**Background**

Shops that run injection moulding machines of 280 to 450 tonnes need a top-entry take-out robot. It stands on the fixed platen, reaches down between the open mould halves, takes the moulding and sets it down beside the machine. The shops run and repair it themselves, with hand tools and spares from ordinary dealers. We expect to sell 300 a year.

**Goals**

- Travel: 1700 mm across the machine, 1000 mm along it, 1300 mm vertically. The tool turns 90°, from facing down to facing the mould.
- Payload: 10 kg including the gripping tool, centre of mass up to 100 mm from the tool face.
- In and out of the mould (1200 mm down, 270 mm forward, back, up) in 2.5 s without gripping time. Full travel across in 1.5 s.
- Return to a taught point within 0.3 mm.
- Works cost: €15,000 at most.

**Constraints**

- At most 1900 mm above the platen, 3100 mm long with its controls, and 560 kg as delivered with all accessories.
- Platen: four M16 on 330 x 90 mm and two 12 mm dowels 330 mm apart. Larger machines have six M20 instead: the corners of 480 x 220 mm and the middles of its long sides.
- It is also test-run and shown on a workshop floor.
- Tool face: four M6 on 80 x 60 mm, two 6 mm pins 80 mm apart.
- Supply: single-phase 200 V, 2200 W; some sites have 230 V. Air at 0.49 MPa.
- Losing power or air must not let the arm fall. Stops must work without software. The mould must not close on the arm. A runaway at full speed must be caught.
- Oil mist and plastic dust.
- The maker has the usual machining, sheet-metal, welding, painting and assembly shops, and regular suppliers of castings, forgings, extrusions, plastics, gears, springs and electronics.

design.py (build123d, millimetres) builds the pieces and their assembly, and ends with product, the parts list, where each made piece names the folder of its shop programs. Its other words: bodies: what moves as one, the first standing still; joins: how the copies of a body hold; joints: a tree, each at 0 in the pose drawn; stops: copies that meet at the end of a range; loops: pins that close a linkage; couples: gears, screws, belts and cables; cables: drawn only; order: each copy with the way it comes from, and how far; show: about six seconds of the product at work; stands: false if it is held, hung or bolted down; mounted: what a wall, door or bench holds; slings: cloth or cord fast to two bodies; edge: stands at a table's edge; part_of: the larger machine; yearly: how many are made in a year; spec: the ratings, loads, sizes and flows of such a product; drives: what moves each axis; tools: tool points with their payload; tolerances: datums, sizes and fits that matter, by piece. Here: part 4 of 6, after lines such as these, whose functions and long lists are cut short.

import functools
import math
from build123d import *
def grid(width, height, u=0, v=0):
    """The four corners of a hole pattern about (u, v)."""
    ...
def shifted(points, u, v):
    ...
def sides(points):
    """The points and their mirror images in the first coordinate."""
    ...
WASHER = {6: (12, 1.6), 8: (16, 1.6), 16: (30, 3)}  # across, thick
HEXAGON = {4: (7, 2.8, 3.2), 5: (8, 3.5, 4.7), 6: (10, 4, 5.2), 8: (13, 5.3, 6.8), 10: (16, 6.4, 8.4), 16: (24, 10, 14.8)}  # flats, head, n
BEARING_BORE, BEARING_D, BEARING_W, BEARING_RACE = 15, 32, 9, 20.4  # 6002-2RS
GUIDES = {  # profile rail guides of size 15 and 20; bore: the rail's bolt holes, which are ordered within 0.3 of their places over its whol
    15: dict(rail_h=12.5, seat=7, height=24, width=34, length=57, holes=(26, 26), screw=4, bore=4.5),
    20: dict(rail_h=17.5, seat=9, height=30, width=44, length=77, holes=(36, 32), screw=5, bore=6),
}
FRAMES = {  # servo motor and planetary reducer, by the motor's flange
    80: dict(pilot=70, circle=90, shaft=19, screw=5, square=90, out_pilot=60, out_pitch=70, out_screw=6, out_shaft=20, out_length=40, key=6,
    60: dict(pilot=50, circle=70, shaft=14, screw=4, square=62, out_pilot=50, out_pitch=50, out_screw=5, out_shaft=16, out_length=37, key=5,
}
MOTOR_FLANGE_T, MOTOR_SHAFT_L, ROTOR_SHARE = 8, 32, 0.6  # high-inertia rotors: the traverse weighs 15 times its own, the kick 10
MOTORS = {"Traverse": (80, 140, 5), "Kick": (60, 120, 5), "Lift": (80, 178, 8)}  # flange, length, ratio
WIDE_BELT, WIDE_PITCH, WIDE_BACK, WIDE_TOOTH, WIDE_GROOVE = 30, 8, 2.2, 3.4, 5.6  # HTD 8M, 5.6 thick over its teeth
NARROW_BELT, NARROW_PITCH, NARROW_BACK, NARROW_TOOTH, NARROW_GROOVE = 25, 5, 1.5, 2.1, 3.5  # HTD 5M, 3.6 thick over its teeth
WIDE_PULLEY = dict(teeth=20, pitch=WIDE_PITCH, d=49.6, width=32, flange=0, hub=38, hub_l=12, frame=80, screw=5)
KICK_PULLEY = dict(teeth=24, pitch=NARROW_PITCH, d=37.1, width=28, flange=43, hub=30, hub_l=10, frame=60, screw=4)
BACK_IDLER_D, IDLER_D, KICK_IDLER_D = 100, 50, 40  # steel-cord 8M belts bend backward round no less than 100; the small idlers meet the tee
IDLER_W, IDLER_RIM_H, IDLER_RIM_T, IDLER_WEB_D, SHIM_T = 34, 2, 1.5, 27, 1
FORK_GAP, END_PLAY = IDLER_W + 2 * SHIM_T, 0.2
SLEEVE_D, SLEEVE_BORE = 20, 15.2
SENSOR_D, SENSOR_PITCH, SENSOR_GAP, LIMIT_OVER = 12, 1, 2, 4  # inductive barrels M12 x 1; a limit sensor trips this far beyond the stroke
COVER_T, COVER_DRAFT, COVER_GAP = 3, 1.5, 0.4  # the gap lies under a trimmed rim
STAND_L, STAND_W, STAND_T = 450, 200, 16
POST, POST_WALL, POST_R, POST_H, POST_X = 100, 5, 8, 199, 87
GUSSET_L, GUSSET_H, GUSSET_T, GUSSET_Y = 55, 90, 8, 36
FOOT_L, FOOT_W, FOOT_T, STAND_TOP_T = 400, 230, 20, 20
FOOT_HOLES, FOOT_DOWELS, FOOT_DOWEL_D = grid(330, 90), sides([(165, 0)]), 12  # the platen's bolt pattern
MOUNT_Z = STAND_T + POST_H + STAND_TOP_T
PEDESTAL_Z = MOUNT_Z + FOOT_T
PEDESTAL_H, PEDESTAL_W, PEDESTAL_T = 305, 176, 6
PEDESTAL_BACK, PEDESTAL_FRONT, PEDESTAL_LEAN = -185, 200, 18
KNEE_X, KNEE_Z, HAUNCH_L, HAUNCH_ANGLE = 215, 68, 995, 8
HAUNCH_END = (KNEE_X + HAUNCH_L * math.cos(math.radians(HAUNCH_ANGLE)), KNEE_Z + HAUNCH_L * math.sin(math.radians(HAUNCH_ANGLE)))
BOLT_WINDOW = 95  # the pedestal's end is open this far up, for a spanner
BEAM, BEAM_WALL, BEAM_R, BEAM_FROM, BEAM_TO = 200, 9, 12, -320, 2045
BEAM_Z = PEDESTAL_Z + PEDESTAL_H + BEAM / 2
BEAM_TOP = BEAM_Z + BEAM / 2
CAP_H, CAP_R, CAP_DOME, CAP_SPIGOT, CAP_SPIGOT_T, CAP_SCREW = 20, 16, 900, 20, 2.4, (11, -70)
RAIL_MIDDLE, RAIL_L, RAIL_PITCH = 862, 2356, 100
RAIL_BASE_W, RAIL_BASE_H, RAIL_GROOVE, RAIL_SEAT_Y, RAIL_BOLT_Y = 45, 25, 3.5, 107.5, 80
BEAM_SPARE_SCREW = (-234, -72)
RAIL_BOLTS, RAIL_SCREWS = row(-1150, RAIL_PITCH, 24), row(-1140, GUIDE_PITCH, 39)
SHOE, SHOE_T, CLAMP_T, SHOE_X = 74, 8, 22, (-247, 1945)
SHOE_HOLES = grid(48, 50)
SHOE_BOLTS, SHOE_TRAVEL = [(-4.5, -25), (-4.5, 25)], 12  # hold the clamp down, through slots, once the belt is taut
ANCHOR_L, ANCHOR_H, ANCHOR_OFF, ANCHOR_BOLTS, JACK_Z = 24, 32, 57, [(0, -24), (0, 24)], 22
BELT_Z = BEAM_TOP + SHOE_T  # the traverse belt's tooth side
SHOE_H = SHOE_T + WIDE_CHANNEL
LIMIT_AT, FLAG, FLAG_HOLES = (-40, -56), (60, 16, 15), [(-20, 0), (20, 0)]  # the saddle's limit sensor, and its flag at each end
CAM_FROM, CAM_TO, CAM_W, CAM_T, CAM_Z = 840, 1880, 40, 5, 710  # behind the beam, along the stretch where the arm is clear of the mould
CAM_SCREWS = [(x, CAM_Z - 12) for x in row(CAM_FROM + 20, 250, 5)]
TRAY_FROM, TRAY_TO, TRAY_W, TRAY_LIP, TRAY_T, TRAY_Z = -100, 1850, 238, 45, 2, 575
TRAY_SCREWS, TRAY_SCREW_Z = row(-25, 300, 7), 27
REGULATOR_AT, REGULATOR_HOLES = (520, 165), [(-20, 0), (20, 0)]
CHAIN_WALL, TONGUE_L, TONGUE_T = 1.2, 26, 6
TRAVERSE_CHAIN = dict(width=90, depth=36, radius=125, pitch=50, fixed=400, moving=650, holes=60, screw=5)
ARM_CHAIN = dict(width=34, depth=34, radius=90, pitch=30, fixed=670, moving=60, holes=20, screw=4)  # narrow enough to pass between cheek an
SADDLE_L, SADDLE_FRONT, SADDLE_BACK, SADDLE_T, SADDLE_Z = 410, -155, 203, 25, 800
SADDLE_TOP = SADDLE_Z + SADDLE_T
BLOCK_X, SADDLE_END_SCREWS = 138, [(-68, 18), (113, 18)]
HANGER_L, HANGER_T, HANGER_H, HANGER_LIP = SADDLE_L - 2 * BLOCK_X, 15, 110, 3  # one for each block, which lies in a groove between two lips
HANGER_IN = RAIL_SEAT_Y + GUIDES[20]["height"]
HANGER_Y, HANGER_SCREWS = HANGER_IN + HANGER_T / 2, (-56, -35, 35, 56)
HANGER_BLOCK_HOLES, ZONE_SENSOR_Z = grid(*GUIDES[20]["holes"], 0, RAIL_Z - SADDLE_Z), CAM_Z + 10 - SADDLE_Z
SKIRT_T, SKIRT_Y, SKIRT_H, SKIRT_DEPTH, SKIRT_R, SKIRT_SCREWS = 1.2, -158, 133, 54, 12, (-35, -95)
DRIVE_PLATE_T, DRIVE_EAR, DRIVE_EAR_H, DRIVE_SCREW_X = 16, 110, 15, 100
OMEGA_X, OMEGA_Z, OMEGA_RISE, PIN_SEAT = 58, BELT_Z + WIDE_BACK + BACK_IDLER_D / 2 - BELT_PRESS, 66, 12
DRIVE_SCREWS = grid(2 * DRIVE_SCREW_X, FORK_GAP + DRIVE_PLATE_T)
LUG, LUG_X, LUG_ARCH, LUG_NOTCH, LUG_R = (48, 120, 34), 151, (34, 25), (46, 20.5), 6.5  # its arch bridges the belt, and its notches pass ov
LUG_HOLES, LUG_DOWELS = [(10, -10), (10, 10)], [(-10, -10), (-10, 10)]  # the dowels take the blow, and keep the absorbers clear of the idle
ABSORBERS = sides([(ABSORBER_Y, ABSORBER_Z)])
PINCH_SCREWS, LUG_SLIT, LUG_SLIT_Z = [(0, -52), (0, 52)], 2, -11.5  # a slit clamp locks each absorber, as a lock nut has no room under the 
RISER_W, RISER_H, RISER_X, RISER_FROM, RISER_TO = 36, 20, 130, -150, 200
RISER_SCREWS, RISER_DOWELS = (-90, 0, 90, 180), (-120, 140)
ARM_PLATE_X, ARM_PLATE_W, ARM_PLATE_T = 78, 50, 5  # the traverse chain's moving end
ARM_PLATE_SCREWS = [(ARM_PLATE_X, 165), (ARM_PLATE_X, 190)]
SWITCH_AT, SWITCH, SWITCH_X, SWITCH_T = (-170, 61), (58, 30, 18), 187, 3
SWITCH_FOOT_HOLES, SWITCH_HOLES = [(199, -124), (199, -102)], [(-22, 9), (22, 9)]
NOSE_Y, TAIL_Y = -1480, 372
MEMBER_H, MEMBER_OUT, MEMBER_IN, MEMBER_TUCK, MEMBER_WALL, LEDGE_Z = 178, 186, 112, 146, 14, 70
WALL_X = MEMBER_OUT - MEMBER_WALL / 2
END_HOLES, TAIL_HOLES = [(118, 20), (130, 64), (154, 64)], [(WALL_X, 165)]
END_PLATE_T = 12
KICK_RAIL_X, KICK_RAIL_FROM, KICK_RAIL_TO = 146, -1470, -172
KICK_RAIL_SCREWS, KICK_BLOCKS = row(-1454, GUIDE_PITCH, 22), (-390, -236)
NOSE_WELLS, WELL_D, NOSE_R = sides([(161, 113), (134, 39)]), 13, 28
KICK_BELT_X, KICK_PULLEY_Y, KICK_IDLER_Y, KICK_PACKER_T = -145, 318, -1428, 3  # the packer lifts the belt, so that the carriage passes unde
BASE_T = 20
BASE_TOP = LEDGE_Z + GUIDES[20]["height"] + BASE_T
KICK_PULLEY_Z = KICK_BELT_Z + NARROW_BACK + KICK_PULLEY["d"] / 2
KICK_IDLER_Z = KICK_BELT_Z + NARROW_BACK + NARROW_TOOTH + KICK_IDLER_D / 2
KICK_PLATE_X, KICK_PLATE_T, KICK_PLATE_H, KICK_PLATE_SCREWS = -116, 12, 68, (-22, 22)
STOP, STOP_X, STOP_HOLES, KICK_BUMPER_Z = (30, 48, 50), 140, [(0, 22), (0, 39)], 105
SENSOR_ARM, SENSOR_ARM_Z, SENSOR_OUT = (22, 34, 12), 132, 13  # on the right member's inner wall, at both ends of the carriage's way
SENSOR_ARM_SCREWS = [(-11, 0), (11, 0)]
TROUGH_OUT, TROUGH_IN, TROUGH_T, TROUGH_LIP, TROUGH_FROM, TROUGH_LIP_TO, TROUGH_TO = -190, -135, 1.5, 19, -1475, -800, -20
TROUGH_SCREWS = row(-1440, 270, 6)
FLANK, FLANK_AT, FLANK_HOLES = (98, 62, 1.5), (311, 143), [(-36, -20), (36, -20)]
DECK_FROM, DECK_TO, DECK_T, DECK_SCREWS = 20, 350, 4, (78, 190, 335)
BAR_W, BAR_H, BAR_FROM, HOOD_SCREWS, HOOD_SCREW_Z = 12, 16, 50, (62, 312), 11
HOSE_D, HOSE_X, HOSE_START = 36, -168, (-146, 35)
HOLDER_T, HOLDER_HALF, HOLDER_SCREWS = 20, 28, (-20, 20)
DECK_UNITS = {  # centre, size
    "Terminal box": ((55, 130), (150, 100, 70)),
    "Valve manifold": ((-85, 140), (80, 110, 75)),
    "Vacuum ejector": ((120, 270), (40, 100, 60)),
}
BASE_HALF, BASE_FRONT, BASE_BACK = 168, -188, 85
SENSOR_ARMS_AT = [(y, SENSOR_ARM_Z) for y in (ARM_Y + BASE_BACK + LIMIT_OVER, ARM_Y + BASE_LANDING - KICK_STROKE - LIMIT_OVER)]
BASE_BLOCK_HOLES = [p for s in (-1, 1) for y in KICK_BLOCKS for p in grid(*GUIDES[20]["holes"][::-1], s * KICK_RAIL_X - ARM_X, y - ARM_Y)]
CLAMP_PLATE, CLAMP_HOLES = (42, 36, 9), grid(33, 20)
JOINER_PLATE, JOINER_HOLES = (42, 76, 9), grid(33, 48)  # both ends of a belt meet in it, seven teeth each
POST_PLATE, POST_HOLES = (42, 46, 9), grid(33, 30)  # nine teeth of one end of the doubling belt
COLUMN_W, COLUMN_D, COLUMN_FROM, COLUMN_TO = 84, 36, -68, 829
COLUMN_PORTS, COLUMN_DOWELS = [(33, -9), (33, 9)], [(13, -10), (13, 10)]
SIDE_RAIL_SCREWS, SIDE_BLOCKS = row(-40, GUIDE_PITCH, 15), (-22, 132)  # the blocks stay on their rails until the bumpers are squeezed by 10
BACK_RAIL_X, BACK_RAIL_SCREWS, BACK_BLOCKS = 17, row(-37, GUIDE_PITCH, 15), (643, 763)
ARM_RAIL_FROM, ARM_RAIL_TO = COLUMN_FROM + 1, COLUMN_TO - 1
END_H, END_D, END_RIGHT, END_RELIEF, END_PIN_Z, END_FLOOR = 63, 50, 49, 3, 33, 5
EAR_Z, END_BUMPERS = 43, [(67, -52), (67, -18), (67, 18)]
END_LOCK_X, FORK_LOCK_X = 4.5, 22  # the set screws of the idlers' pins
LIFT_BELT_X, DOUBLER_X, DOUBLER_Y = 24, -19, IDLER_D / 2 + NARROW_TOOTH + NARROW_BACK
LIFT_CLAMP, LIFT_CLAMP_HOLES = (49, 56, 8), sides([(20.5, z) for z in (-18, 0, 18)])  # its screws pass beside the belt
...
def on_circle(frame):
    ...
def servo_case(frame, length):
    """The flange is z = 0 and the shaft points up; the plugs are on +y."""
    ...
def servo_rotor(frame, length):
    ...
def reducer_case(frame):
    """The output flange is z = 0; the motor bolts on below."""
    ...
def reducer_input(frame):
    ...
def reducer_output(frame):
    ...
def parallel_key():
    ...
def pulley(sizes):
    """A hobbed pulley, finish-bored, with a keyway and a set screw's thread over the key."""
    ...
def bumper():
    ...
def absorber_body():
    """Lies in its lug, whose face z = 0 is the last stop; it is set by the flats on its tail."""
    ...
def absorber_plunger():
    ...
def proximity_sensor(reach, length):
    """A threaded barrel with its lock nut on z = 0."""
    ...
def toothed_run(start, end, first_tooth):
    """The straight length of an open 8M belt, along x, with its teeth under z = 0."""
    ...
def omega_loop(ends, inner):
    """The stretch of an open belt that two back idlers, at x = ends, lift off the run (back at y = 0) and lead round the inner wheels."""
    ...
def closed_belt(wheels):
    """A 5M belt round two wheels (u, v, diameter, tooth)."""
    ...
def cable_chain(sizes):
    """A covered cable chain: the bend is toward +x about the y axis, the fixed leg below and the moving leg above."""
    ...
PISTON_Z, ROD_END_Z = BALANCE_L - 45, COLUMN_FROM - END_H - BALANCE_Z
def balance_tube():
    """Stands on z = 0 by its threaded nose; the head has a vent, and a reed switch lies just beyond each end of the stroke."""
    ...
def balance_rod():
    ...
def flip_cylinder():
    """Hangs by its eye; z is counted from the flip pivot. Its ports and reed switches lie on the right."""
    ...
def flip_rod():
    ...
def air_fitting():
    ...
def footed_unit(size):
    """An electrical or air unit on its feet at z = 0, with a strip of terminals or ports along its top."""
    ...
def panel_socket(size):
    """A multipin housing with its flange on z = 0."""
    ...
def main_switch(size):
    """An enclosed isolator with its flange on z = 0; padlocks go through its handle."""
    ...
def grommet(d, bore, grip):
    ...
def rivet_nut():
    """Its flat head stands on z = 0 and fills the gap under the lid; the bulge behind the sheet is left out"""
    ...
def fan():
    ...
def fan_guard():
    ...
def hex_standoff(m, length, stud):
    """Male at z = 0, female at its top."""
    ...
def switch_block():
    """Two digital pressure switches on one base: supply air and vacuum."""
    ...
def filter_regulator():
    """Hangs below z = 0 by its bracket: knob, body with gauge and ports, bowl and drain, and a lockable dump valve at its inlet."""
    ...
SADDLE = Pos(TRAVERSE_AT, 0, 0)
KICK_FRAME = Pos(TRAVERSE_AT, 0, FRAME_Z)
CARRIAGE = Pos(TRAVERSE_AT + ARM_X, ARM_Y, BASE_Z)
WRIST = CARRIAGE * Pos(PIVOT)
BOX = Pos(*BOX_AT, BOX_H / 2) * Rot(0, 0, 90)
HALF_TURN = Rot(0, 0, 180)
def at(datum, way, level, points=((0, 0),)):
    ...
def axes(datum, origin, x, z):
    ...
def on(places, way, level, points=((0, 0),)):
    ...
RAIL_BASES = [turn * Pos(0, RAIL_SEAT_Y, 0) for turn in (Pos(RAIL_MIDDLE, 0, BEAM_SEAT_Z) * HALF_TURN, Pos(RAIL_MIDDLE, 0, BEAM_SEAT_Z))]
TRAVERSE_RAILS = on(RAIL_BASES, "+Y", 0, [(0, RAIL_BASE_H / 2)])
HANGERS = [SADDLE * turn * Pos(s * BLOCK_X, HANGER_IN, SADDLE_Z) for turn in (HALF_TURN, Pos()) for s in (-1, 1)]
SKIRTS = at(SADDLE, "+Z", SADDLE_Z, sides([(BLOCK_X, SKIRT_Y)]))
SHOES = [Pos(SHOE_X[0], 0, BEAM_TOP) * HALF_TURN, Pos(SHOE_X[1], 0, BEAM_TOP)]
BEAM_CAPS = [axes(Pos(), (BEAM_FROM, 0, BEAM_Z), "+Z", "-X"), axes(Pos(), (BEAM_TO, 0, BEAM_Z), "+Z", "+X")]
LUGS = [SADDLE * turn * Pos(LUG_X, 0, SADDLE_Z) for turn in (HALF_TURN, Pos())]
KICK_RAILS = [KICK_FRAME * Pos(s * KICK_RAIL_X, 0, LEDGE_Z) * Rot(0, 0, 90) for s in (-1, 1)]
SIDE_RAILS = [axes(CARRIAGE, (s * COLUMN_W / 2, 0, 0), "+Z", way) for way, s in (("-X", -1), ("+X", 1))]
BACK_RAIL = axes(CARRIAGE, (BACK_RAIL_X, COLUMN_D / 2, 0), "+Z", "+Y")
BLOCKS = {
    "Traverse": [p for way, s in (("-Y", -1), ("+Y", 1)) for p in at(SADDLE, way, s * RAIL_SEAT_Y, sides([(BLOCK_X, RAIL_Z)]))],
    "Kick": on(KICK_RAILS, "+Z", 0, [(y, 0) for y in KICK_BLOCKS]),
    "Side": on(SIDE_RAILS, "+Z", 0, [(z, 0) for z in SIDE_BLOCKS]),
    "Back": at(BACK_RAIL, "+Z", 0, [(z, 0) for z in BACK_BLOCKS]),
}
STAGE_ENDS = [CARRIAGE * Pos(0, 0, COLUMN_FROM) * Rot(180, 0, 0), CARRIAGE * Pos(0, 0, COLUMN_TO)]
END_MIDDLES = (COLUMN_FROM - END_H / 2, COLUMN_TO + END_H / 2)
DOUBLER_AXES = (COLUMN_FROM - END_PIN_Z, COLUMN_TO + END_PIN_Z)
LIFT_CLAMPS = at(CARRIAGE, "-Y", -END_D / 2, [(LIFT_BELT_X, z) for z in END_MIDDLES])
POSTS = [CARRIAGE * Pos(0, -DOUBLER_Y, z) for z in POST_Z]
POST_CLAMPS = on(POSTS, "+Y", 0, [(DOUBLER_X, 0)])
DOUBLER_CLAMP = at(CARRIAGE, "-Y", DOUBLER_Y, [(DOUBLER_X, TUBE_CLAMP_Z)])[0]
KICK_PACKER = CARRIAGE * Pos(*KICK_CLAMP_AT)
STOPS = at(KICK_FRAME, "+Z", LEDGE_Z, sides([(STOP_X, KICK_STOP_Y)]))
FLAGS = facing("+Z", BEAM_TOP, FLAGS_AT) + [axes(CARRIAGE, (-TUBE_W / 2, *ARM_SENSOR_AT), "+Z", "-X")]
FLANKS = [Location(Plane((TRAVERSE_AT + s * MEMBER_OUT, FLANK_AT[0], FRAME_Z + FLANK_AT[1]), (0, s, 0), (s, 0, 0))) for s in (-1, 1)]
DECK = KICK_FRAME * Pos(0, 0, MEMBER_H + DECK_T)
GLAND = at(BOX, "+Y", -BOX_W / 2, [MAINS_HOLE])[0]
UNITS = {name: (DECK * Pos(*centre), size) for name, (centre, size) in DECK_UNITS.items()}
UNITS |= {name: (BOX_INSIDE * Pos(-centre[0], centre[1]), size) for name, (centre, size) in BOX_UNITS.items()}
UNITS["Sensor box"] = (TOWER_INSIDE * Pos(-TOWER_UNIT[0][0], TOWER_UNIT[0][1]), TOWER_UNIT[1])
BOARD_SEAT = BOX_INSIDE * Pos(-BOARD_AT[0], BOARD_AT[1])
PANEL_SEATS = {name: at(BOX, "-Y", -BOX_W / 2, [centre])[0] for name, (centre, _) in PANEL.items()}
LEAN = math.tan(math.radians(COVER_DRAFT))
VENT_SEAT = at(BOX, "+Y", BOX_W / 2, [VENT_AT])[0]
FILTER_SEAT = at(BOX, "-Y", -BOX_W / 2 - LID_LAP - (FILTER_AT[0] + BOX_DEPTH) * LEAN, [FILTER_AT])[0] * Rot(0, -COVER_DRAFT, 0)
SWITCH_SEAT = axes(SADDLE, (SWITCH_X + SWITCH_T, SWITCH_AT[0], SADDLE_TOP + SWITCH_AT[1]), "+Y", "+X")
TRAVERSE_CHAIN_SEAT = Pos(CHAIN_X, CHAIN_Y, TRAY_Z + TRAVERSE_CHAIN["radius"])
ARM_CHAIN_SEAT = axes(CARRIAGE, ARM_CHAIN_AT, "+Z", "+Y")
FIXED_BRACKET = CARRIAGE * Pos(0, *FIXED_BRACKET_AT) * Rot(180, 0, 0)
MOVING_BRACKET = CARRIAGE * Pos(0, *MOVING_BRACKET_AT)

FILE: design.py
HOSE_HOLDERS = [DECK * Pos(*HOSE_START, HOLDER_HALF) * Rot(0, 90, 0), CARRIAGE * Pos(HOSE_END[0], HOLDER_Y, HOSE_END[1])]
SPACER_SEAT = Pos(*SPACER_AT)

# Each drive's datum is its reducer's output flange, with z along the shaft and x toward the key.
DRIVES = {
    "Traverse": axes(SADDLE, (0, FORK_GAP / 2 + DRIVE_PLATE_T, OMEGA_Z + OMEGA_RISE), "+X", "-Y"),
    "Kick": axes(KICK_FRAME, (KICK_PLATE_X, KICK_PULLEY_Y, KICK_PULLEY_Z), "-Z", "-X"),
    "Lift": axes(CARRIAGE, (-CHEEK_OUT, *LIFT_AXIS), "+Y", "+X"),
}
MOTOR_SEATS = {name: DRIVES[name] * Pos(0, 0, -FRAMES[frame]["length"]) for name, (frame, _, _) in MOTORS.items()}
MOTOR_CASES = MOTOR_SEATS | {"Lift": MOTOR_SEATS["Lift"] * HALF_TURN}  # its plugs hang down
FLIP_OVER = Rot(180, 0, 0)
PULLEYS = [DRIVES["Traverse"] * Pos(0, 0, FORK_GAP / 2 + DRIVE_PLATE_T) * FLIP_OVER, DRIVES["Lift"] * Pos(0, 0, CHEEK_OUT + LIFT_BELT_X) * FLIP_OVER]
KICK_PULLEY_SEAT = DRIVES["Kick"] * Pos(0, 0, KICK_PLATE_X - KICK_BELT_X) * FLIP_OVER
LIFT_SHAFT = DRIVES["Lift"] * Pos(0, 0, CHEEK_OUT)
FORK = KICK_FRAME * Pos(KICK_BELT_X, KICK_IDLER_Y, KICK_IDLER_Z)
IDLERS = (at(SADDLE, "+Y", 0, sides([(OMEGA_X, OMEGA_Z)])) + at(FORK, "+X", 0)
          + at(CARRIAGE, "+X", LIFT_BELT_X, LIFT_PINS) + at(CARRIAGE, "+X", DOUBLER_X, [(0, z) for z in DOUBLER_AXES]))
DRUMS = ["Back idler-1", "Back idler-2", "Kick idler-1", "Back idler-3", "Back idler-4", "Idler-1", "Idler-2", "Idler-3"]
BEARINGS = [drum * Pos(0, 0, z) for drum in IDLERS for z in (-IDLER_W / 2, IDLER_W / 2 - BEARING_W)] + [LIFT_SHAFT * Pos(0, 0, CHEEK_IN)]
SHIMS = [drum * Pos(0, 0, z) for drum in IDLERS[:3] + IDLERS[6:] for z in (-FORK_GAP / 2, IDLER_W / 2)]
BUMPERS = on(STOPS, "-Y", 0, [(0, KICK_BUMPER_Z - LEDGE_Z)]) + at(KICK_FRAME, "+Y", NOSE_Y, NOSE_BUMPERS) + [p for place, side in zip(STAGE_ENDS, (-1, 1)) for p in at(place, "-Z", EAR_Z, end_points(END_BUMPERS, side))]
ABSORBER_SEATS = on(LUGS, "+X", LUG[0] / 2, ABSORBERS)
SENSOR_ARMS = [KICK_FRAME * Pos(MEMBER_OUT - MEMBER_WALL, *centre) for centre in SENSOR_ARMS_AT]
ARM_BRACKET = CARRIAGE * Pos(ARM_BRACKET_X, ARM_SENSOR_AT[0], 0)
SENSORS = {  # the places of its lock nut, how far from there its target lies, and its length
    "Traverse sensor": (at(SADDLE, "+Z", SADDLE_TOP, [LIMIT_AT]), SADDLE_TOP - BEAM_TOP - FLAG[2], 60),
    "Kick sensor": (on(SENSOR_ARMS, "+Z", SENSOR_ARM[2] / 2, [(-SENSOR_OUT, 0)]), SENSOR_ARM_Z + SENSOR_ARM[2] / 2 - BASE_TOP, 30),
    "Zone sensor": (on(HANGERS[3:], "+Y", HANGER_T, [(0, ZONE_SENSOR_Z)]), HANGER_IN + HANGER_T - BEAM / 2 - CAM_T, 60),
    "Arm sensor": (at(ARM_BRACKET, "-X", -ARM_BRACKET_T, [(0, ARM_SENSOR_AT[1])]), ARM_BRACKET_T - ARM_BRACKET_X - TUBE_W / 2 - FLAG[2], 50),
}
EARTH_LUGS = at(BOX, "-X", -BOX_BACK_T, [EARTH_STUD]) + facing("+Y", BEAM / 2, [FRAME_EARTH])  # the paint is masked under them
LIFT_JACKS = sides([(CHEEK_IN + CHEEK_T / 2, LIFT_IDLERS[1][0])])
ARM_CHAIN_HOLES = [(ARM_CHAIN_AT[0] + v, 0) for _, v in tongue_holes(ARM_CHAIN, "fixed")]
CYLINDER = WRIST * Pos(0, ROD_PIN[0], 0)
AIR_FITTINGS = at(WRIST, "-X", -WRIST_W / 2, AIR_PORTS[::2])
BALANCE = CARRIAGE * Pos(*BALANCE_AT, BALANCE_Z)


def set_screw(place, sizes, length):
    return at(place, "+X", key_top(sizes["frame"]) + length, [(0, (sizes["width"] + sizes["hub_l"]) / 2)])


def both_sides(datum, axis, level, points):
    return at(datum, "-" + axis, -level, points) + at(datum, "+" + axis, level, points)


def flange_screws(name, thick):
    frame = FRAMES[MOTORS[name][0]]
    return at(DRIVES[name], "+Z", thick, grid(frame["out_pitch"], frame["out_pitch"]))


def motor_screws(name):
    return at(MOTOR_SEATS[name], "-Z", -MOTOR_FLANGE_T, on_circle(MOTORS[name][0]))


def unit_screws(names):
    return [p for name in names for p in at(UNITS[name][0], "+Z", UNIT_FOOT_T, unit_holes((0, 0), UNITS[name][1]))]


TOWER_SEAT = tower_wall(TOWER_SCREW[0] + 3.8)
# Each screw that has no lock nut goes in with medium threadlocker, as does the balance cylinder's nose.
FASTENERS = {
    "Foot dowel": ("ISO2338 12x35", facing("+Z", MOUNT_Z - STAND_TOP_T, FOOT_DOWELS)),
    "Foot washer": ("ISO7089 M16", facing("+Z", PEDESTAL_Z, FOOT_HOLES)),
    "Foot bolt": ("ISO4017 M16x45", facing("+Z", PEDESTAL_Z + WASHER[16][1], FOOT_HOLES)),
    "Traverse rail screw": ("ISO4762 M5x20", on(TRAVERSE_RAILS, "+Z", GUIDES[20]["seat"], [(x, 0) for x in RAIL_SCREWS])),
    "Rail base bolt": ("DIN6921 M8x35", on(RAIL_BASES, "+Z", RAIL_BASE_H, [(x, RAIL_BOLT_Y - RAIL_SEAT_Y) for x in RAIL_BOLTS])),
    "Flag screw": ("ISO4762 M5x20", on(FLAGS[:2], "+Z", FLAG[2] - 5.5, FLAG_HOLES)),
    "Tube flag screw": ("ISO4762 M5x16", on(FLAGS[2:], "+Z", FLAG[2] - 5.5, FLAG_HOLES)),
    "Cam screw": ("ISO7380 M5x12", facing("+Y", BEAM / 2 + CAM_T, CAM_SCREWS)),
    "Beam screw": ("ISO7380 M4x8", facing("-Y", -BEAM / 2, shifted([BEAM_SPARE_SCREW], 0, BEAM_Z))),
    "Saddle end screw": ("ISO7380 M5x10", at(SADDLE, "+X", SADDLE_L / 2, shifted(SADDLE_END_SCREWS, 0, SADDLE_Z))),
    "Anchor screw": ("ISO4762 M8x40", on(SHOES, "+Z", ANCHOR_H, shifted(ANCHOR_BOLTS, ANCHOR_OFF, 0))),
    "Shoe screw": ("ISO4762 M6x30", on(SHOES, "+Z", SHOE_H + CLAMP_T, SHOE_HOLES)),
    "Hold-down washer": ("ISO7089 M8", on(SHOES, "+Z", SHOE_H + CLAMP_T, SHOE_BOLTS)),
    "Hold-down screw": ("ISO4017 M8x45", on(SHOES, "+Z", SHOE_H + CLAMP_T + WASHER[8][1], SHOE_BOLTS)),
    "Jack screw": ("ISO4017 M8x55", on(SHOES, "+X", ANCHOR_OFF + ANCHOR_L / 2, [(0, JACK_Z)])),
    "Jack nut": ("ISO4032 M8", on(SHOES, "-X", ANCHOR_OFF - ANCHOR_L / 2, [(0, JACK_Z)])),
    "Beam cap screw": ("ISO7380 M4x16", [p for cap in BEAM_CAPS for p in both_sides(cap, "Y", BEAM / 2, [(CAP_SCREW[1], -CAP_SCREW[0])])]),
    "Tray screw": ("ISO4762 M6x12", facing("+Y", BEAM / 2 + TRAY_T, [(x, TRAY_Z + TRAY_SCREW_Z) for x in TRAY_SCREWS])),
    "Regulator screw": ("ISO7380 M5x8", facing("+Z", TRAY_Z, shifted(REGULATOR_HOLES, *REGULATOR_AT))),
    "Hanger block screw": ("ISO4762 M5x16", on(HANGERS, "+Y", HANGER_T - 5.5, HANGER_BLOCK_HOLES)),
    "Hanger screw": ("ISO4762 M8x40", on(HANGERS, "+Z", SADDLE_T, [(x, HANGER_T / 2) for x in HANGER_SCREWS])),
    "Lug screw": ("ISO4762 M10x45", on(LUGS, "+Z", SADDLE_T, LUG_HOLES)),
    "Lug dowel": ("ISO2338 8x24", on(LUGS, "-Z", 12, LUG_DOWELS)),
    "Pinch screw": ("ISO4762 M5x14", on(LUGS, "+Z", -5.5, PINCH_SCREWS)),
    "Skirt screw": ("ISO7380 M4x8", [p for skirt in SKIRTS for p in both_sides(skirt, "X", HANGER_L / 2 + SKIRT_T, [(-HANGER_Y - SKIRT_Y, z) for z in SKIRT_SCREWS])]),
    "Traverse reducer screw": ("ISO4762 M6x20", flange_screws("Traverse", DRIVE_PLATE_T - 6.5)),
    "Traverse motor screw": ("ISO4762 M5x20", motor_screws("Traverse")),
    "Pulley set screw": ("ISO4026 M5x6", [p for pulley_seat in PULLEYS for p in set_screw(pulley_seat, WIDE_PULLEY, 6)]),
    "Drive plate screw": ("ISO4762 M8x35", at(SADDLE, "+Z", SADDLE_TOP + DRIVE_EAR_H, DRIVE_SCREWS)),
    "Chain arm screw": ("ISO4762 M6x16", at(SADDLE, "+Z", SADDLE_TOP + ARM_PLATE_T, ARM_PLATE_SCREWS)),
    "Tray chain screw": ("ISO4762 M5x16", at(TRAVERSE_CHAIN_SEAT, "+Z", TONGUE_T - TRAVERSE_CHAIN["radius"], tongue_holes(TRAVERSE_CHAIN, "fixed"))),
    "Tray chain nut": ("ISO4032 M5", at(TRAVERSE_CHAIN_SEAT, "-Z", -TRAY_T - TRAVERSE_CHAIN["radius"], tongue_holes(TRAVERSE_CHAIN, "fixed"))),
    "Saddle chain screw": ("ISO4762 M5x12", at(SADDLE, "-Z", SADDLE_TOP - TONGUE_T, CHAIN_END_HOLES)),
    "Switch bracket screw": ("ISO7380 M4x10", at(SADDLE, "+Z", SADDLE_TOP + SWITCH_T, SWITCH_FOOT_HOLES)),
    "Switch screw": ("ISO4762 M3x10", at(SWITCH_SEAT, "+Z", 6, SWITCH_HOLES)),
    "Member dowel": ("ISO2338 8x45", at(SADDLE, "+Z", SADDLE_TOP - 15, sides([(RISER_X, y) for y in RISER_DOWELS]))),
    "Member screw": ("ISO4762 M10x110", at(KICK_FRAME, "+Z", LEDGE_Z, sides([(RISER_X, y) for y in RISER_SCREWS]))),
    "Kick rail screw": ("ISO4762 M5x20", on(KICK_RAILS, "+Z", GUIDES[20]["seat"], [(y, 0) for y in KICK_RAIL_SCREWS])),
    "Nose plate screw": ("ISO4762 M6x25", at(KICK_FRAME, "-Y", NOSE_Y - END_PLATE_T, sides(END_HOLES))),
    "Tail plate screw": ("ISO4762 M6x25", at(KICK_FRAME, "+Y", TAIL_Y + END_PLATE_T, sides(END_HOLES + TAIL_HOLES))),
    "Kick plate screw": ("ISO4762 M6x25", at(KICK_FRAME, "+Y", TAIL_Y + END_PLATE_T, KICK_PLATE_HOLES)),
    "Kick reducer screw": ("ISO4762 M5x16", flange_screws("Kick", KICK_PLATE_T - 5.5)),
    "Kick motor screw": ("ISO4762 M4x20", motor_screws("Kick")),
    "Kick set screw": ("ISO4026 M4x5", set_screw(KICK_PULLEY_SEAT, KICK_PULLEY, 5)),
    "Fork jack screw": ("ISO4762 M6x35", at(KICK_FRAME, "-Y", NOSE_Y - END_PLATE_T, KICK_JACKS)),
    "Fork jack nut": ("ISO4032 M6", at(KICK_FRAME, "+Y", NOSE_Y, KICK_JACKS)),
    "Pin set screw": ("ISO4026 M4x16", at(FORK, "+Z", BEARING_BORE / 2 + 16, [(FORK_LOCK_X, 0)]) + on(STAGE_ENDS, "+Z", END_PIN_Z + BEARING_BORE / 2 + 16, [(END_LOCK_X, 0)])),
    "Sensor arm screw": ("ISO4762 M4x30", on(SENSOR_ARMS, "-X", -SENSOR_ARM[0], SENSOR_ARM_SCREWS)),
    "Hose set screw": ("ISO4026 M5x8", on(HOSE_HOLDERS, "-X", 2 - HOLDER_HALF)),
    "Stop screw": ("ISO4762 M8x55", on(STOPS, "+Z", STOP[2] - 8.5, STOP_HOLES)),
    "Nose cap screw": ("ISO4762 M5x12", at(KICK_FRAME, "-Y", NOSE_Y - END_PLATE_T - COVER_T, NOSE_WELLS)),
    "Trough screw": ("ISO7380 M4x10", at(KICK_FRAME, "+Z", MEMBER_H + TROUGH_T, [(-WALL_X, y) for y in TROUGH_SCREWS])),
    "Flank screw": ("ISO7380 M4x8", on(FLANKS, "+Z", FLANK[2], FLANK_HOLES)),
    "Deck screw": ("ISO4762 M4x25", at(DECK, "+Z", BAR_H, DECK_HOLES)),
    "Deck unit screw": ("ISO4762 M4x8", unit_screws(DECK_UNITS)),
    "Deck holder screw": ("ISO7380 M5x12", at(DECK, "-Z", -DECK_T, DECK_HOLDER_HOLES)),
    "Hood screw": ("ISO7380 M4x10", both_sides(KICK_FRAME, "X", MEMBER_OUT + 0.06, [(y, MEMBER_H + HOOD_SCREW_Z) for y in HOOD_SCREWS])),  # formed sheet stays thickest on its flat
    "Base block screw": ("ISO4762 M5x20", at(CARRIAGE, "+Z", -5.5, BASE_BLOCK_HOLES)),
    "Kick clamp screw": ("ISO4762 M4x20", at(KICK_PACKER, "+Z", KICK_PACKER_T + JOINER_PLATE[2], JOINER_HOLES)),
    "Arm bracket screw": ("ISO4762 M4x12", at(CARRIAGE, "+Z", ARM_BRACKET_T, ARM_BRACKET_HOLES)),
    "Cheek screw": ("ISO4762 M8x35", at(CARRIAGE, "-Z", -BASE_T, CHEEK_SCREWS)),
    "Cheek block screw": ("ISO4762 M4x16", both_sides(CARRIAGE, "X", CHEEK_OUT - 4.5, CHEEK_BLOCK_HOLES)),
    "Lift reducer screw": ("ISO4762 M6x25", flange_screws("Lift", CHEEK_T)),
    "Lift motor screw": ("ISO4762 M5x20", motor_screws("Lift")),
    "Shaft set screw": ("ISO4026 M6x8", at(LIFT_SHAFT, "-X", -SHAFT_HUB_D / 2 + 0.01, [(0, SHAFT_SCREW_X)])),
    "Lift jack screw": ("ISO4017 M6x35", at(CARRIAGE, "+Z", LIFT_IDLERS[1][1] + BEARING_BORE / 2 + 35, LIFT_JACKS)),
    "Lift jack nut": ("ISO4032 M6", at(CARRIAGE, "+Z", CHEEK_NOTCH_Z, LIFT_JACKS)),
    "Post washer": ("ISO7089 M6", at(CARRIAGE, "-X", -CHEEK_OUT, FIXED_POST_SCREWS + TENSION_POST_SCREWS)),

    "Post screw": ("ISO4762 M6x30", at(CARRIAGE, "-X", -CHEEK_OUT - WASHER[6][1], FIXED_POST_SCREWS + TENSION_POST_SCREWS)),
    "Draw screw": ("ISO4762 M6x80", at(POSTS[1], "+Z", POST_PLATE[1] / 2, [DRAW_SCREW])),
    "Seat screw": ("ISO4762 M6x30", at(CARRIAGE, "-X", -CHEEK_OUT, SEAT_SCREWS)),
    "Front clamp screw": ("ISO4762 M4x30", on(POST_CLAMPS, "-Z", -POST_D, POST_HOLES)),
    "Back clamp screw": ("ISO4762 M4x22", at(DOUBLER_CLAMP, "-Z", 4.5 - CLAMP_PACKER_T, CLAMP_HOLES)),
    "Packer screw": ("ISO4762 M6x20", at(CARRIAGE, "+Y", TUBE_Y + TUBE_FACE, TUBE_CLAMP_HOLES)),
    "Side rail screw": ("ISO4762 M4x16", on(SIDE_RAILS, "+Z", GUIDES[15]["seat"], [(z, 0) for z in SIDE_RAIL_SCREWS])),
    "Back rail screw": ("ISO4762 M5x20", at(BACK_RAIL, "+Z", GUIDES[20]["seat"], [(z, 0) for z in BACK_RAIL_SCREWS])),
    "End dowel": ("ISO2338 6x20", on(STAGE_ENDS, "+Z", -11.5, COLUMN_DOWELS)),
    "Foot end screw": ("ISO4762 M8x90", at(STAGE_ENDS[0], "+Z", END_H + ROD_PLATE_T, COLUMN_PORTS)),
    "Head end screw": ("ISO4762 M8x75", at(STAGE_ENDS[1], "+Z", END_H - 8.5, COLUMN_PORTS)),
    "Lift clamp screw": ("ISO4762 M4x16", on(LIFT_CLAMPS, "+Z", LIFT_CLAMP[2], LIFT_CLAMP_HOLES)),
    "Rod nut": ("ISO4032 M10x1.25", at(BALANCE, "-Z", ROD_END_Z - ROD_PLATE_T)),
    "Tube block screw": ("ISO4762 M5x14", at(CARRIAGE, "+Y", TUBE_Y + TUBE_FACE, TUBE_BLOCK_HOLES)),
    "Tube cap screw": ("ISO7380 M4x12", both_sides(CARRIAGE, "X", TUBE_W / 2, [TUBE_CAP_SCREW])),
    "Fixed bracket screw": ("ISO7380 M5x12", at(CARRIAGE, "+X", CHEEK_OUT + CHAIN_BRACKET_T, FIXED_BRACKET_HOLES)),
    "Moving bracket screw": ("ISO7380 M5x10", at(CARRIAGE, "+X", TUBE_W / 2 + CHAIN_BRACKET_T, MOVING_BRACKET_HOLES)),
    "Arm chain screw": ("ISO4762 M4x14", on([FIXED_BRACKET, MOVING_BRACKET], "-Y", -TONGUE_T, ARM_CHAIN_HOLES)),
    "Arm chain nut": ("ISO4032 M4", on([FIXED_BRACKET, MOVING_BRACKET], "+Y", CHAIN_BRACKET_T, ARM_CHAIN_HOLES)),
    "Shroud front screw": ("ISO7380 M4x10", at(CARRIAGE, "-Y", BASE_FRONT - SHROUD_T, sides([(CHEEK_IN + CHEEK_T / 2, SHROUD_SCREW_Z)]))),
    "Shroud side screw": ("ISO7380 M4x10", at(CARRIAGE, "+X", SHROUD_RIGHT, [SHROUD_SIDE_SCREW])),
    "Tower foot screw": ("ISO4762 M6x55", at(CARRIAGE, "-X", TOWER_PLATE_X - TOWER_PLATE_T, TOWER_FOOT_HOLES)),
    "Holder screw": ("ISO7380 M5x16", at(CARRIAGE, "+X", TOWER_PLATE_X, HOLDER_HOLES)),
    "Sensor box screw": ("ISO4762 M4x12", unit_screws(["Sensor box"])),
    "Tower cover screw": ("ISO7380 M4x10", at(CARRIAGE, "-Y", TOWER_FROM + TOWER_SEAT, [TOWER_SCREW]) + at(CARRIAGE, "+Y", TOWER_TO - TOWER_SEAT, [TOWER_SCREW])),
    "Wrist screw": ("ISO4762 M6x30", at(WRIST, "-Y", WRIST_FRONT + 4, WRIST_SCREWS)),
    "Wrist dowel": ("ISO2338 6x20", at(WRIST, "-Y", TUBE_Y + TUBE_FACE - PIVOT[1], WRIST_DOWELS)),
    "Pivot pin": ("ISO8734 12x70", at(WRIST, "+X", -35)),
    "Eye pin": ("ISO8734 10x70", at(WRIST, "+X", -35, [EYE_PIN])),
    "Rod pin": ("ISO8734 10x45", at(WRIST, "+X", -22.5, [ROD_PIN])),
    "Tool plate screw": ("ISO4762 M6x16", at(WRIST, "-Z", TOOL_Z + 6.5, TOOL_SCREWS)),
    "Tool dowel": ("ISO2338 5x16", at(WRIST, "-Z", TOOL_Z + TOOL[2] + 9.5, TOOL_DOWELS)),
    "Flip stop": ("ISO4017 M6x20", at(WRIST, "-Y", TOOL_Z + TOOL[2] + HEXAGON[6][1], FLIP_STOPS)),
    "Flip stop nut": ("ISO4032 M6", at(WRIST, "-Y", WRIST_FRONT, FLIP_STOPS)),
    "Level stop": ("ISO4017 M5x25", at(WRIST, "-Z", TOOL_Z + TOOL[2] + HEXAGON[5][1], LEVEL_STOPS)),
    "Level stop nut": ("ISO4032 M5", at(WRIST, "-Z", LEVEL_EAR[1], LEVEL_STOPS)),
    "Bracket bolt": ("ISO4762 M8x16", facing("+Y", BEAM / 2, BRACKET_BOLTS)),  # kept in their holes until the box is hung
    "Box screw": ("ISO4762 M8x12", at(BOX, "-X", -BOX_BACK_T, BOX_SCREWS)),
    "Box unit screw": ("ISO4762 M4x8", unit_screws(BOX_UNITS)),
    "Earth stud": ("ISO4762 M4x6", on(EARTH_LUGS[:1], "+Z", LUG_T)),
    "Frame earth stud": ("ISO4762 M4x10", on(EARTH_LUGS[1:], "+Z", LUG_T)),
    "Board screw": ("ISO4762 M3x6", at(BOARD_SEAT, "+Z", BOARD_STANDOFF + BOARD[2], BOARD_HOLES)),
    "Socket screw": ("ISO4762 M4x10", at(BOX, "-Y", -BOX_W / 2 - 4, SOCKET_HOLES)),
    "Socket nut": ("ISO4032 M4", at(BOX, "+Y", BOX_T - BOX_W / 2, SOCKET_HOLES)),
    "Fan screw": ("ISO7380 M4x20", at(BOX, "-Y", -BOX_W / 2 - 7, shifted(FAN_HOLES, *FAN_AT))),
    "Grille screw": ("ISO7380 M4x16", at(VENT_SEAT, "+Z", VENT[2], VENT_HOLES) + at(FILTER_SEAT, "+Z", FILTER[2], FILTER_SCREWS)),
    "Grille nut": ("ISO4032 M4", at(VENT_SEAT, "-Z", -BOX_T, VENT_HOLES) + at(FILTER_SEAT, "-Z", -COVER_T, FILTER_SCREWS)),
    "Lid front screw": ("ISO7380 M4x8", at(BOX, "-X", LID_TO, LID_FRONT_SCREWS)),
    "Lid front nut": ("ISO4032 M4", at(BOX, "+X", LID_TO + COVER_T, LID_FRONT_SCREWS)),
    "Lid screw": ("ISO7380 M4x12", both_sides(BOX, "Y", BOX_W / 2 + LID_LAP + (TAB_HOLES[0][0] + BOX_DEPTH + 3.8) * LEAN, TAB_HOLES)),
    "Handle screw": ("ISO4762 M6x20", on([SPACER_SEAT * p for p in HANDLES], "+Z", 9, HANDLE_HOLES)),
}


def placed(places, piece):
    return [place * piece for place in places]


def fasteners(name):
    return placed(FASTENERS[name][1], standard(FASTENERS[name][0]))


def unit(name):
    return UNITS[name][0] * footed_unit(UNITS[name][1])


def sensors(name):
    places, target, length = SENSORS[name]
    return placed(places, proximity_sensor(target - SENSOR_GAP, length))


def motor(name):
    return MOTOR_CASES[name] * servo_case(*MOTORS[name][:2])


def rotor(name):
    return MOTOR_SEATS[name] * servo_rotor(*MOTORS[name][:2])


def slanted(x, z, angle):
    """The place of a plate between the pedestal's sides that rises at the angle."""
    return Pos(x, 0, PEDESTAL_Z + z) * Rot(0, -angle, 0)


TRAVERSE_OMEGA = (-OMEGA_X, OMEGA_X), [(0, BACK_IDLER_D / 2 + OMEGA_RISE, WIDE_PULLEY["d"], 0)]
LIFT_RUN_Y = LIFT_IDLERS[0][0] + BACK_IDLER_D / 2
LIFT_OMEGA = [z for _, z in LIFT_IDLERS], [(z, LIFT_RUN_Y - y, d, tooth) for (y, z), d, tooth in ((GUIDE_IDLER, IDLER_D, WIDE_TOOTH), (LIFT_AXIS, WIDE_PULLEY["d"], 0))]
KICK_WHEELS = [(KICK_IDLER_Y, KICK_IDLER_Z, KICK_IDLER_D, NARROW_TOOTH), (KICK_PULLEY_Y, KICK_PULLEY_Z, KICK_PULLEY["d"], 0)]

if __name__ == "__main__":
    assembly = Compound(children=[
        Pos() * make_stand_plate(),  # Stand plate-1
        *placed(facing("+Z", STAND_T, sides([(POST_X, 0)])), make_stand_post()),  # Stand post
        *placed([turn * Pos(POST_X + POST / 2, s * GUSSET_Y, STAND_T) for turn in (HALF_TURN, Pos()) for s in (-1, 1)], make_gusset()),  # Gusset
        Pos(0, 0, STAND_T + POST_H) * make_stand_top(),  # Stand top-1
        Pos(0, 0, MOUNT_Z) * make_pedestal_foot(),  # Pedestal foot-1
        *placed([Pos(0, s * (PEDESTAL_W - PEDESTAL_T) / 2, PEDESTAL_Z) for s in (-1, 1)], make_pedestal_side()),  # Pedestal side
        slanted(PEDESTAL_BACK - (BOLT_WINDOW - 10) * math.tan(math.radians(PEDESTAL_LEAN)) + 9, BOLT_WINDOW - 7, 90 + PEDESTAL_LEAN) * make_pedestal_web(),  # Pedestal web-1
        slanted(KNEE_X, PEDESTAL_H - 222, 90) * make_pedestal_web(),  # Pedestal web-2
        slanted(KNEE_X + 25, KNEE_Z + 7, HAUNCH_ANGLE) * make_haunch_floor(),  # Haunch floor-1
        slanted(HAUNCH_END[0], HAUNCH_END[1] + 16, 90 - PEDESTAL_LEAN) * make_haunch_tip(),  # Haunch tip-1
        Pos(0, 0, BEAM_Z) * make_beam(),  # Beam-1
        *placed(BEAM_CAPS, make_beam_cap()),  # Beam cap
        *placed(RAIL_BASES, make_rail_base()),  # Rail base
        *placed(TRAVERSE_RAILS, guide_rail(20, -RAIL_L / 2, RAIL_L / 2, RAIL_SCREWS)),  # Traverse rail
        *placed(BLOCKS["Traverse"], guide_block(20)),  # Traverse block
        *placed(FLAGS, make_flag()),  # Flag
        Pos(0, BEAM / 2, CAM_Z) * make_zone_cam(),  # Zone cam-1
        *placed(SHOES, make_belt_shoe()),  # Belt shoe
        *placed(on(SHOES, "+Z", SHOE_H), make_belt_clamp()),  # Belt clamp
        *placed(on(SHOES, "+Z", 0, [(ANCHOR_OFF, 0)]), make_belt_anchor()),  # Belt anchor
        Pos(0, 0, BELT_Z) * toothed_run(SHOE_X[0] - 28, SHOE_X[1] + 28, SHOE_X[0]),  # Traverse belt-1
        Pos(0, BEAM / 2, TRAY_Z) * make_chain_tray(),  # Chain tray-1
        TRAVERSE_CHAIN_SEAT * cable_chain(TRAVERSE_CHAIN),  # Traverse chain-1
        Pos(*REGULATOR_AT, TRAY_Z - TRAY_T) * filter_regulator(),  # Filter regulator-1
        Pos(*AIR_HOLE, TRAY_Z - TRAY_T) * grommet(16, 10, TRAY_T),  # Tray grommet-1
        *placed(EARTH_LUGS, ring(9, 4.3, LUG_T)),  # Earth lug

        *placed(HANGERS, make_hanger()),  # Hanger
        SADDLE * Pos(0, 0, SADDLE_Z) * make_saddle(),  # Saddle-1
        *placed(LUGS, make_stop_lug()),  # Stop lug
        *placed(ABSORBER_SEATS, absorber_body()),  # Shock absorber
        *placed(ABSORBER_SEATS, absorber_plunger()),  # Absorber plunger
        *placed(SKIRTS, make_skirt()),  # Skirt
        SADDLE * Pos(0, FORK_GAP / 2, OMEGA_Z) * make_traverse_motor_plate(),  # Traverse motor plate-1
        SADDLE * HALF_TURN * Pos(0, FORK_GAP / 2, OMEGA_Z) * make_idler_plate(),  # Idler plate-1
        *placed(IDLERS[:2], make_traverse_pin()),  # Traverse pin
        axes(SADDLE, (0, 0, OMEGA_Z - BACK_IDLER_D / 2), "+X", "-Y") * omega_loop(*TRAVERSE_OMEGA),  # Traverse belt loop-1
        SADDLE * Pos(0, 0, SADDLE_TOP) * make_chain_arm(),  # Chain arm-1
        SADDLE * Pos(0, 0, SADDLE_TOP) * make_switch_bracket(),  # Switch bracket-1
        SWITCH_SEAT * switch_block(),  # Switch block-1
        *placed(at(SADDLE, "+Z", SADDLE_TOP, sides([(RISER_X, 0)])), make_riser()),  # Riser
        *sensors("Traverse sensor"),  # Traverse sensor
        *sensors("Zone sensor"),  # Zone sensor

        KICK_FRAME * make_left_member(),  # Left member-1
        KICK_FRAME * make_right_member(),  # Right member-1
        KICK_FRAME * Pos(0, NOSE_Y, 0) * make_nose_plate(),  # Nose plate-1
        KICK_FRAME * Pos(0, TAIL_Y, 0) * make_tail_plate(),  # Tail plate-1
        KICK_FRAME * Pos(0, NOSE_Y, 0) * make_nose_cap(),  # Nose cap-1
        *placed(KICK_RAILS, guide_rail(20, KICK_RAIL_FROM, KICK_RAIL_TO, KICK_RAIL_SCREWS)),  # Kick rail
        *placed(BLOCKS["Kick"], guide_block(20)),  # Kick block
        KICK_FRAME * Pos(KICK_PLATE_X, KICK_PULLEY_Y, KICK_PULLEY_Z) * make_kick_motor_plate(),  # Kick motor plate-1
        KICK_PULLEY_SEAT * pulley(KICK_PULLEY),  # Kick pulley-1
        FORK * make_idler_fork(),  # Idler fork-1
        at(KICK_FRAME, "+X", KICK_BELT_X)[0] * closed_belt(KICK_WHEELS),  # Kick belt-1
        *placed(STOPS, make_stop_block()),  # Stop block
        *placed(BUMPERS, bumper()),  # Bumper
        *placed(SENSOR_ARMS, make_sensor_arm()),  # Sensor arm
        *sensors("Kick sensor"),  # Kick sensor
        KICK_FRAME * Pos(0, 0, MEMBER_H) * make_hose_trough(),  # Hose trough-1
        *placed(FLANKS, make_flank_plate()),  # Flank plate
        DECK * Pos(0, 0, -DECK_T) * make_deck(),  # Deck-1
        *placed(at(DECK, "+Z", 0, sides([(DECK_SCREW_X, 0)])), make_hood_bar()),  # Hood bar
        unit("Terminal box"),  # Terminal box-1
        unit("Valve manifold"),  # Valve manifold-1
        unit("Vacuum ejector"),  # Vacuum ejector-1
        KICK_FRAME * Pos(-MEMBER_OUT, 0, MEMBER_H) * make_left_hood(),  # Left hood-1
        KICK_FRAME * Pos(MEMBER_OUT, 0, MEMBER_H) * HALF_TURN * make_right_hood(),  # Right hood-1

        motor("Traverse"),  # Traverse motor-1
        rotor("Traverse"),  # Traverse rotor-1
        DRIVES["Traverse"] * reducer_case(80),  # Traverse reducer-1
        DRIVES["Traverse"] * reducer_input(80),  # Traverse reducer input-1
        DRIVES["Traverse"] * reducer_output(80),  # Traverse reducer output-1
        motor("Kick"),  # Kick motor-1
        rotor("Kick"),  # Kick rotor-1
        DRIVES["Kick"] * reducer_case(60),  # Kick reducer-1
        DRIVES["Kick"] * reducer_input(60),  # Kick reducer input-1
        DRIVES["Kick"] * reducer_output(60),  # Kick reducer output-1
        motor("Lift"),  # Lift motor-1
        rotor("Lift"),  # Lift rotor-1
        DRIVES["Lift"] * reducer_case(80),  # Lift reducer-1
        DRIVES["Lift"] * reducer_input(80),  # Lift reducer input-1
        DRIVES["Lift"] * reducer_output(80),  # Lift reducer output-1
        *placed(PULLEYS, pulley(WIDE_PULLEY)),  # Drive pulley
        *placed(IDLERS[:2] + IDLERS[3:5], make_back_idler()),  # Back idler
        IDLERS[2] * make_kick_idler(),  # Kick idler-1
        *placed(IDLERS[5:], make_idler()),  # Idler

        *placed(BEARINGS, ring(BEARING_RACE, BEARING_BORE, BEARING_W)),  # Inner ring
        *placed(BEARINGS, ring(BEARING_D, BEARING_RACE + 0.6, BEARING_W)),  # Outer ring
        *placed(on(IDLERS, "+Z", BEARING_W - IDLER_W / 2), make_idler_spacer()),  # Idler spacer
        *placed(SHIMS, ring(SLEEVE_D, SLEEVE_BORE, SHIM_T)),  # Shim
        *placed([IDLERS[2]] + on(IDLERS[6:], "+Z", (FORK_PIN_L - COLUMN_W) / 2 - DOUBLER_X), make_fork_pin()),  # Fork pin

        CARRIAGE * make_carriage_base(),  # Carriage base-1
        KICK_PACKER * make_kick_packer(),  # Kick packer-1
        KICK_PACKER * Pos(0, 0, KICK_PACKER_T) * make_kick_clamp(),  # Kick clamp-1
        ARM_BRACKET * make_arm_sensor_bracket(),  # Arm sensor bracket-1
        *sensors("Arm sensor"),  # Arm sensor
        CARRIAGE * Pos(-CHEEK_OUT, 0, 0) * make_left_cheek(),  # Left cheek-1
        CARRIAGE * Pos(CHEEK_IN, 0, 0) * make_right_cheek(),  # Right cheek-1
        LIFT_SHAFT * make_lift_shaft(),  # Lift shaft-1
        LIFT_SHAFT * Pos(0, 0, KEY_X) * parallel_key(),  # Key-1
        *placed(at(CARRIAGE, "+X", 0, LIFT_PINS), make_lift_pin()),  # Lift pin
        *placed(at(CARRIAGE, "+X", -CHEEK_IN, LIFT_PINS), make_long_sleeve()),  # Long sleeve
        *placed(at(CARRIAGE, "-X", CHEEK_IN, LIFT_PINS), make_short_sleeve()),  # Short sleeve
        axes(CARRIAGE, (LIFT_BELT_X, LIFT_RUN_Y, 0), "+Z", "+X") * omega_loop(*LIFT_OMEGA),  # Lift belt loop-1
        POSTS[0] * make_belt_post(),  # Belt post-1
        POSTS[1] * make_tension_post(),  # Tension post-1
        BALANCE * make_cylinder_seat(),  # Cylinder seat-1
        BALANCE * balance_tube(),  # Balance cylinder-1
        BALANCE * balance_rod(),  # Balance rod-1
        FIXED_BRACKET * make_fixed_chain_bracket(),  # Fixed chain bracket-1
        ARM_CHAIN_SEAT * cable_chain(ARM_CHAIN),  # Arm chain-1
        CARRIAGE * make_shroud_wrap(),  # Shroud wrap-1
        CARRIAGE * Pos(SHROUD_RIGHT - SHROUD_T, 0, 0) * make_shroud_side(),  # Shroud side-1
        CARRIAGE * Pos(SHROUD_LEFT, 0, 0) * make_shroud_rim(),  # Shroud rim-1
        at(CARRIAGE, "+X", CHEEK_OUT, [SHROUD_SIDE_SCREW])[0] * hex_standoff(4, SHROUD_RIGHT - SHROUD_T - CHEEK_OUT, 8),  # Shroud standoff-1
        CARRIAGE * make_tower_foot(),  # Tower foot-1
        CARRIAGE * Pos(TOWER_PLATE_X, 0, 0) * make_tower_plate(),  # Tower plate-1
        at(CARRIAGE, "-X", TOWER_PLATE_X, [TOWER_CABLE_HOLE])[0] * grommet(TOWER_CABLE_D, 36, TOWER_PLATE_T),  # Tower grommet-1
        *placed(HOSE_HOLDERS, make_hose_holder()),  # Hose holder
        unit("Sensor box"),  # Sensor box-1
        CARRIAGE * Pos(TOWER_LEFT, 0, TOWER_BOTTOM) * make_tower_cover(),  # Tower cover-1

        CARRIAGE * make_first_stage(),  # First stage-1
        STAGE_ENDS[0] * make_stage_foot(),  # Stage foot-1
        STAGE_ENDS[1] * make_stage_head(),  # Stage head-1
        *placed(SIDE_RAILS, guide_rail(15, ARM_RAIL_FROM, ARM_RAIL_TO, SIDE_RAIL_SCREWS)),  # Side rail
        *placed(BLOCKS["Side"], guide_block(15)),  # Side block
        BACK_RAIL * guide_rail(20, ARM_RAIL_FROM, ARM_RAIL_TO, BACK_RAIL_SCREWS),  # Back rail-1
        *placed(BLOCKS["Back"], guide_block(20)),  # Back block
        axes(CARRIAGE, (LIFT_BELT_X, -END_D / 2, 0), "+Z", "-Y") * toothed_run(END_MIDDLES[0] - 28, END_MIDDLES[1] + 28, END_MIDDLES[0]),  # Lift belt-1
        *placed(LIFT_CLAMPS, make_lift_clamp()),  # Lift clamp
        at(CARRIAGE, "+X", DOUBLER_X)[0] * closed_belt([(0, z, IDLER_D, NARROW_TOOTH) for z in DOUBLER_AXES]),  # Doubling belt-1
        *placed(POST_CLAMPS, make_post_clamp()),  # Post clamp
        DOUBLER_CLAMP * make_doubler_clamp(),  # Doubler clamp-1
        CARRIAGE * Pos(0, 0, COLUMN_FROM - END_H) * make_rod_plate(),  # Rod plate-1
        CARRIAGE * Pos(0, TUBE_Y, 0) * make_second_stage(),  # Second stage-1
        CARRIAGE * Pos(0, TUBE_Y, TUBE_TO) * make_tube_cap(),  # Tube cap-1
        *placed(at(CARRIAGE, "-X", TUBE_W / 2, TUBE_CABLE_HOLES) + at(CARRIAGE, "+X", -TUBE_W / 2, TUBE_CABLE_HOLES[1:]), grommet(TUBE_CABLE_D, 19, TUBE_SIDE)),  # Tube grommet
        DOUBLER_CLAMP * Pos(0, 0, -CLAMP_PACKER_T) * make_clamp_packer(),  # Clamp packer-1
        MOVING_BRACKET * make_moving_chain_bracket(),  # Moving chain bracket-1

        WRIST * make_wrist_body(),  # Wrist body-1
        WRIST * make_flip_block(),  # Flip block-1
        WRIST * Pos(0, 0, TOOL_Z) * make_tool_plate(),  # Tool plate-1
        *placed(at(WRIST, "+X", -FLIP_W / 2) + at(WRIST, "-X", FLIP_W / 2), ring(BUSH_D, PIVOT_D + 0.04, BUSH_L)),  # Pivot bush
        CYLINDER * flip_cylinder(),  # Flip cylinder-1
        CYLINDER * flip_rod(),  # Flip rod-1
        *placed(AIR_FITTINGS, air_fitting()),  # Air fitting

        BOX * Pos(0, BEAM / 2 - BOX_HUNG[1], 0) * make_box_bracket(),  # Box bracket-1
        BOX * make_box_back(),  # Box back-1
        BOX * make_box_shell(),  # Box shell-1
        *placed(both_sides(BOX, "Y", BOX_W / 2, TAB_HOLES), rivet_nut()),  # Rivet nut
        BOX * Pos(0, 0, -BOX_H / 2) * make_box_floor(),  # Box floor-1
        BOX * Pos(-BOX_DEPTH, 0, 0) * make_box_lid(),  # Box lid-1
        unit("Traverse amplifier"),  # Traverse amplifier-1
        unit("Kick amplifier"),  # Kick amplifier-1
        unit("Lift amplifier"),  # Lift amplifier-1
        unit("Power supply"),  # Power supply-1
        unit("Breaker"),  # Breaker-1
        unit("Noise filter"),  # Noise filter-1
        unit("First contactor"),  # First contactor-1
        unit("Second contactor"),  # Second contactor-1
        unit("Stop relay"),  # Stop relay-1
        unit("Guard relay"),  # Guard relay-1
        unit("Area relay"),  # Area relay-1
        unit("Braking resistor"),  # Braking resistor-1
        *placed(at(BOARD_SEAT, "+Z", 0, BOARD_HOLES), hex_standoff(3, BOARD_STANDOFF, BOX_BACK_T)),  # Board standoff
        BOARD_SEAT * Pos(0, 0, BOARD_STANDOFF) * make_control_board(),  # Control board-1
        PANEL_SEATS["Machine socket"] * panel_socket(PANEL["Machine socket"][1]),  # Machine socket-1
        PANEL_SEATS["Pendant socket"] * panel_socket(PANEL["Pendant socket"][1]),  # Pendant socket-1
        PANEL_SEATS["Main switch"] * main_switch(PANEL["Main switch"][1]),  # Main switch-1
        GLAND * grommet(20.5, 12, BOX_T),  # Mains gland-1
        at(BOX, "+X", -BOX_BACK_T, [HARNESS_HOLE])[0] * grommet(HARNESS_D, 34, BOX_BACK_T + BRACKET_T),  # Harness grommet-1
        at(BOX, "+Y", BOX_T - BOX_W / 2, [FAN_AT])[0] * fan(),  # Fan-1
        at(BOX, "-Y", -BOX_W / 2, [FAN_AT])[0] * fan_guard(),  # Fan guard-1
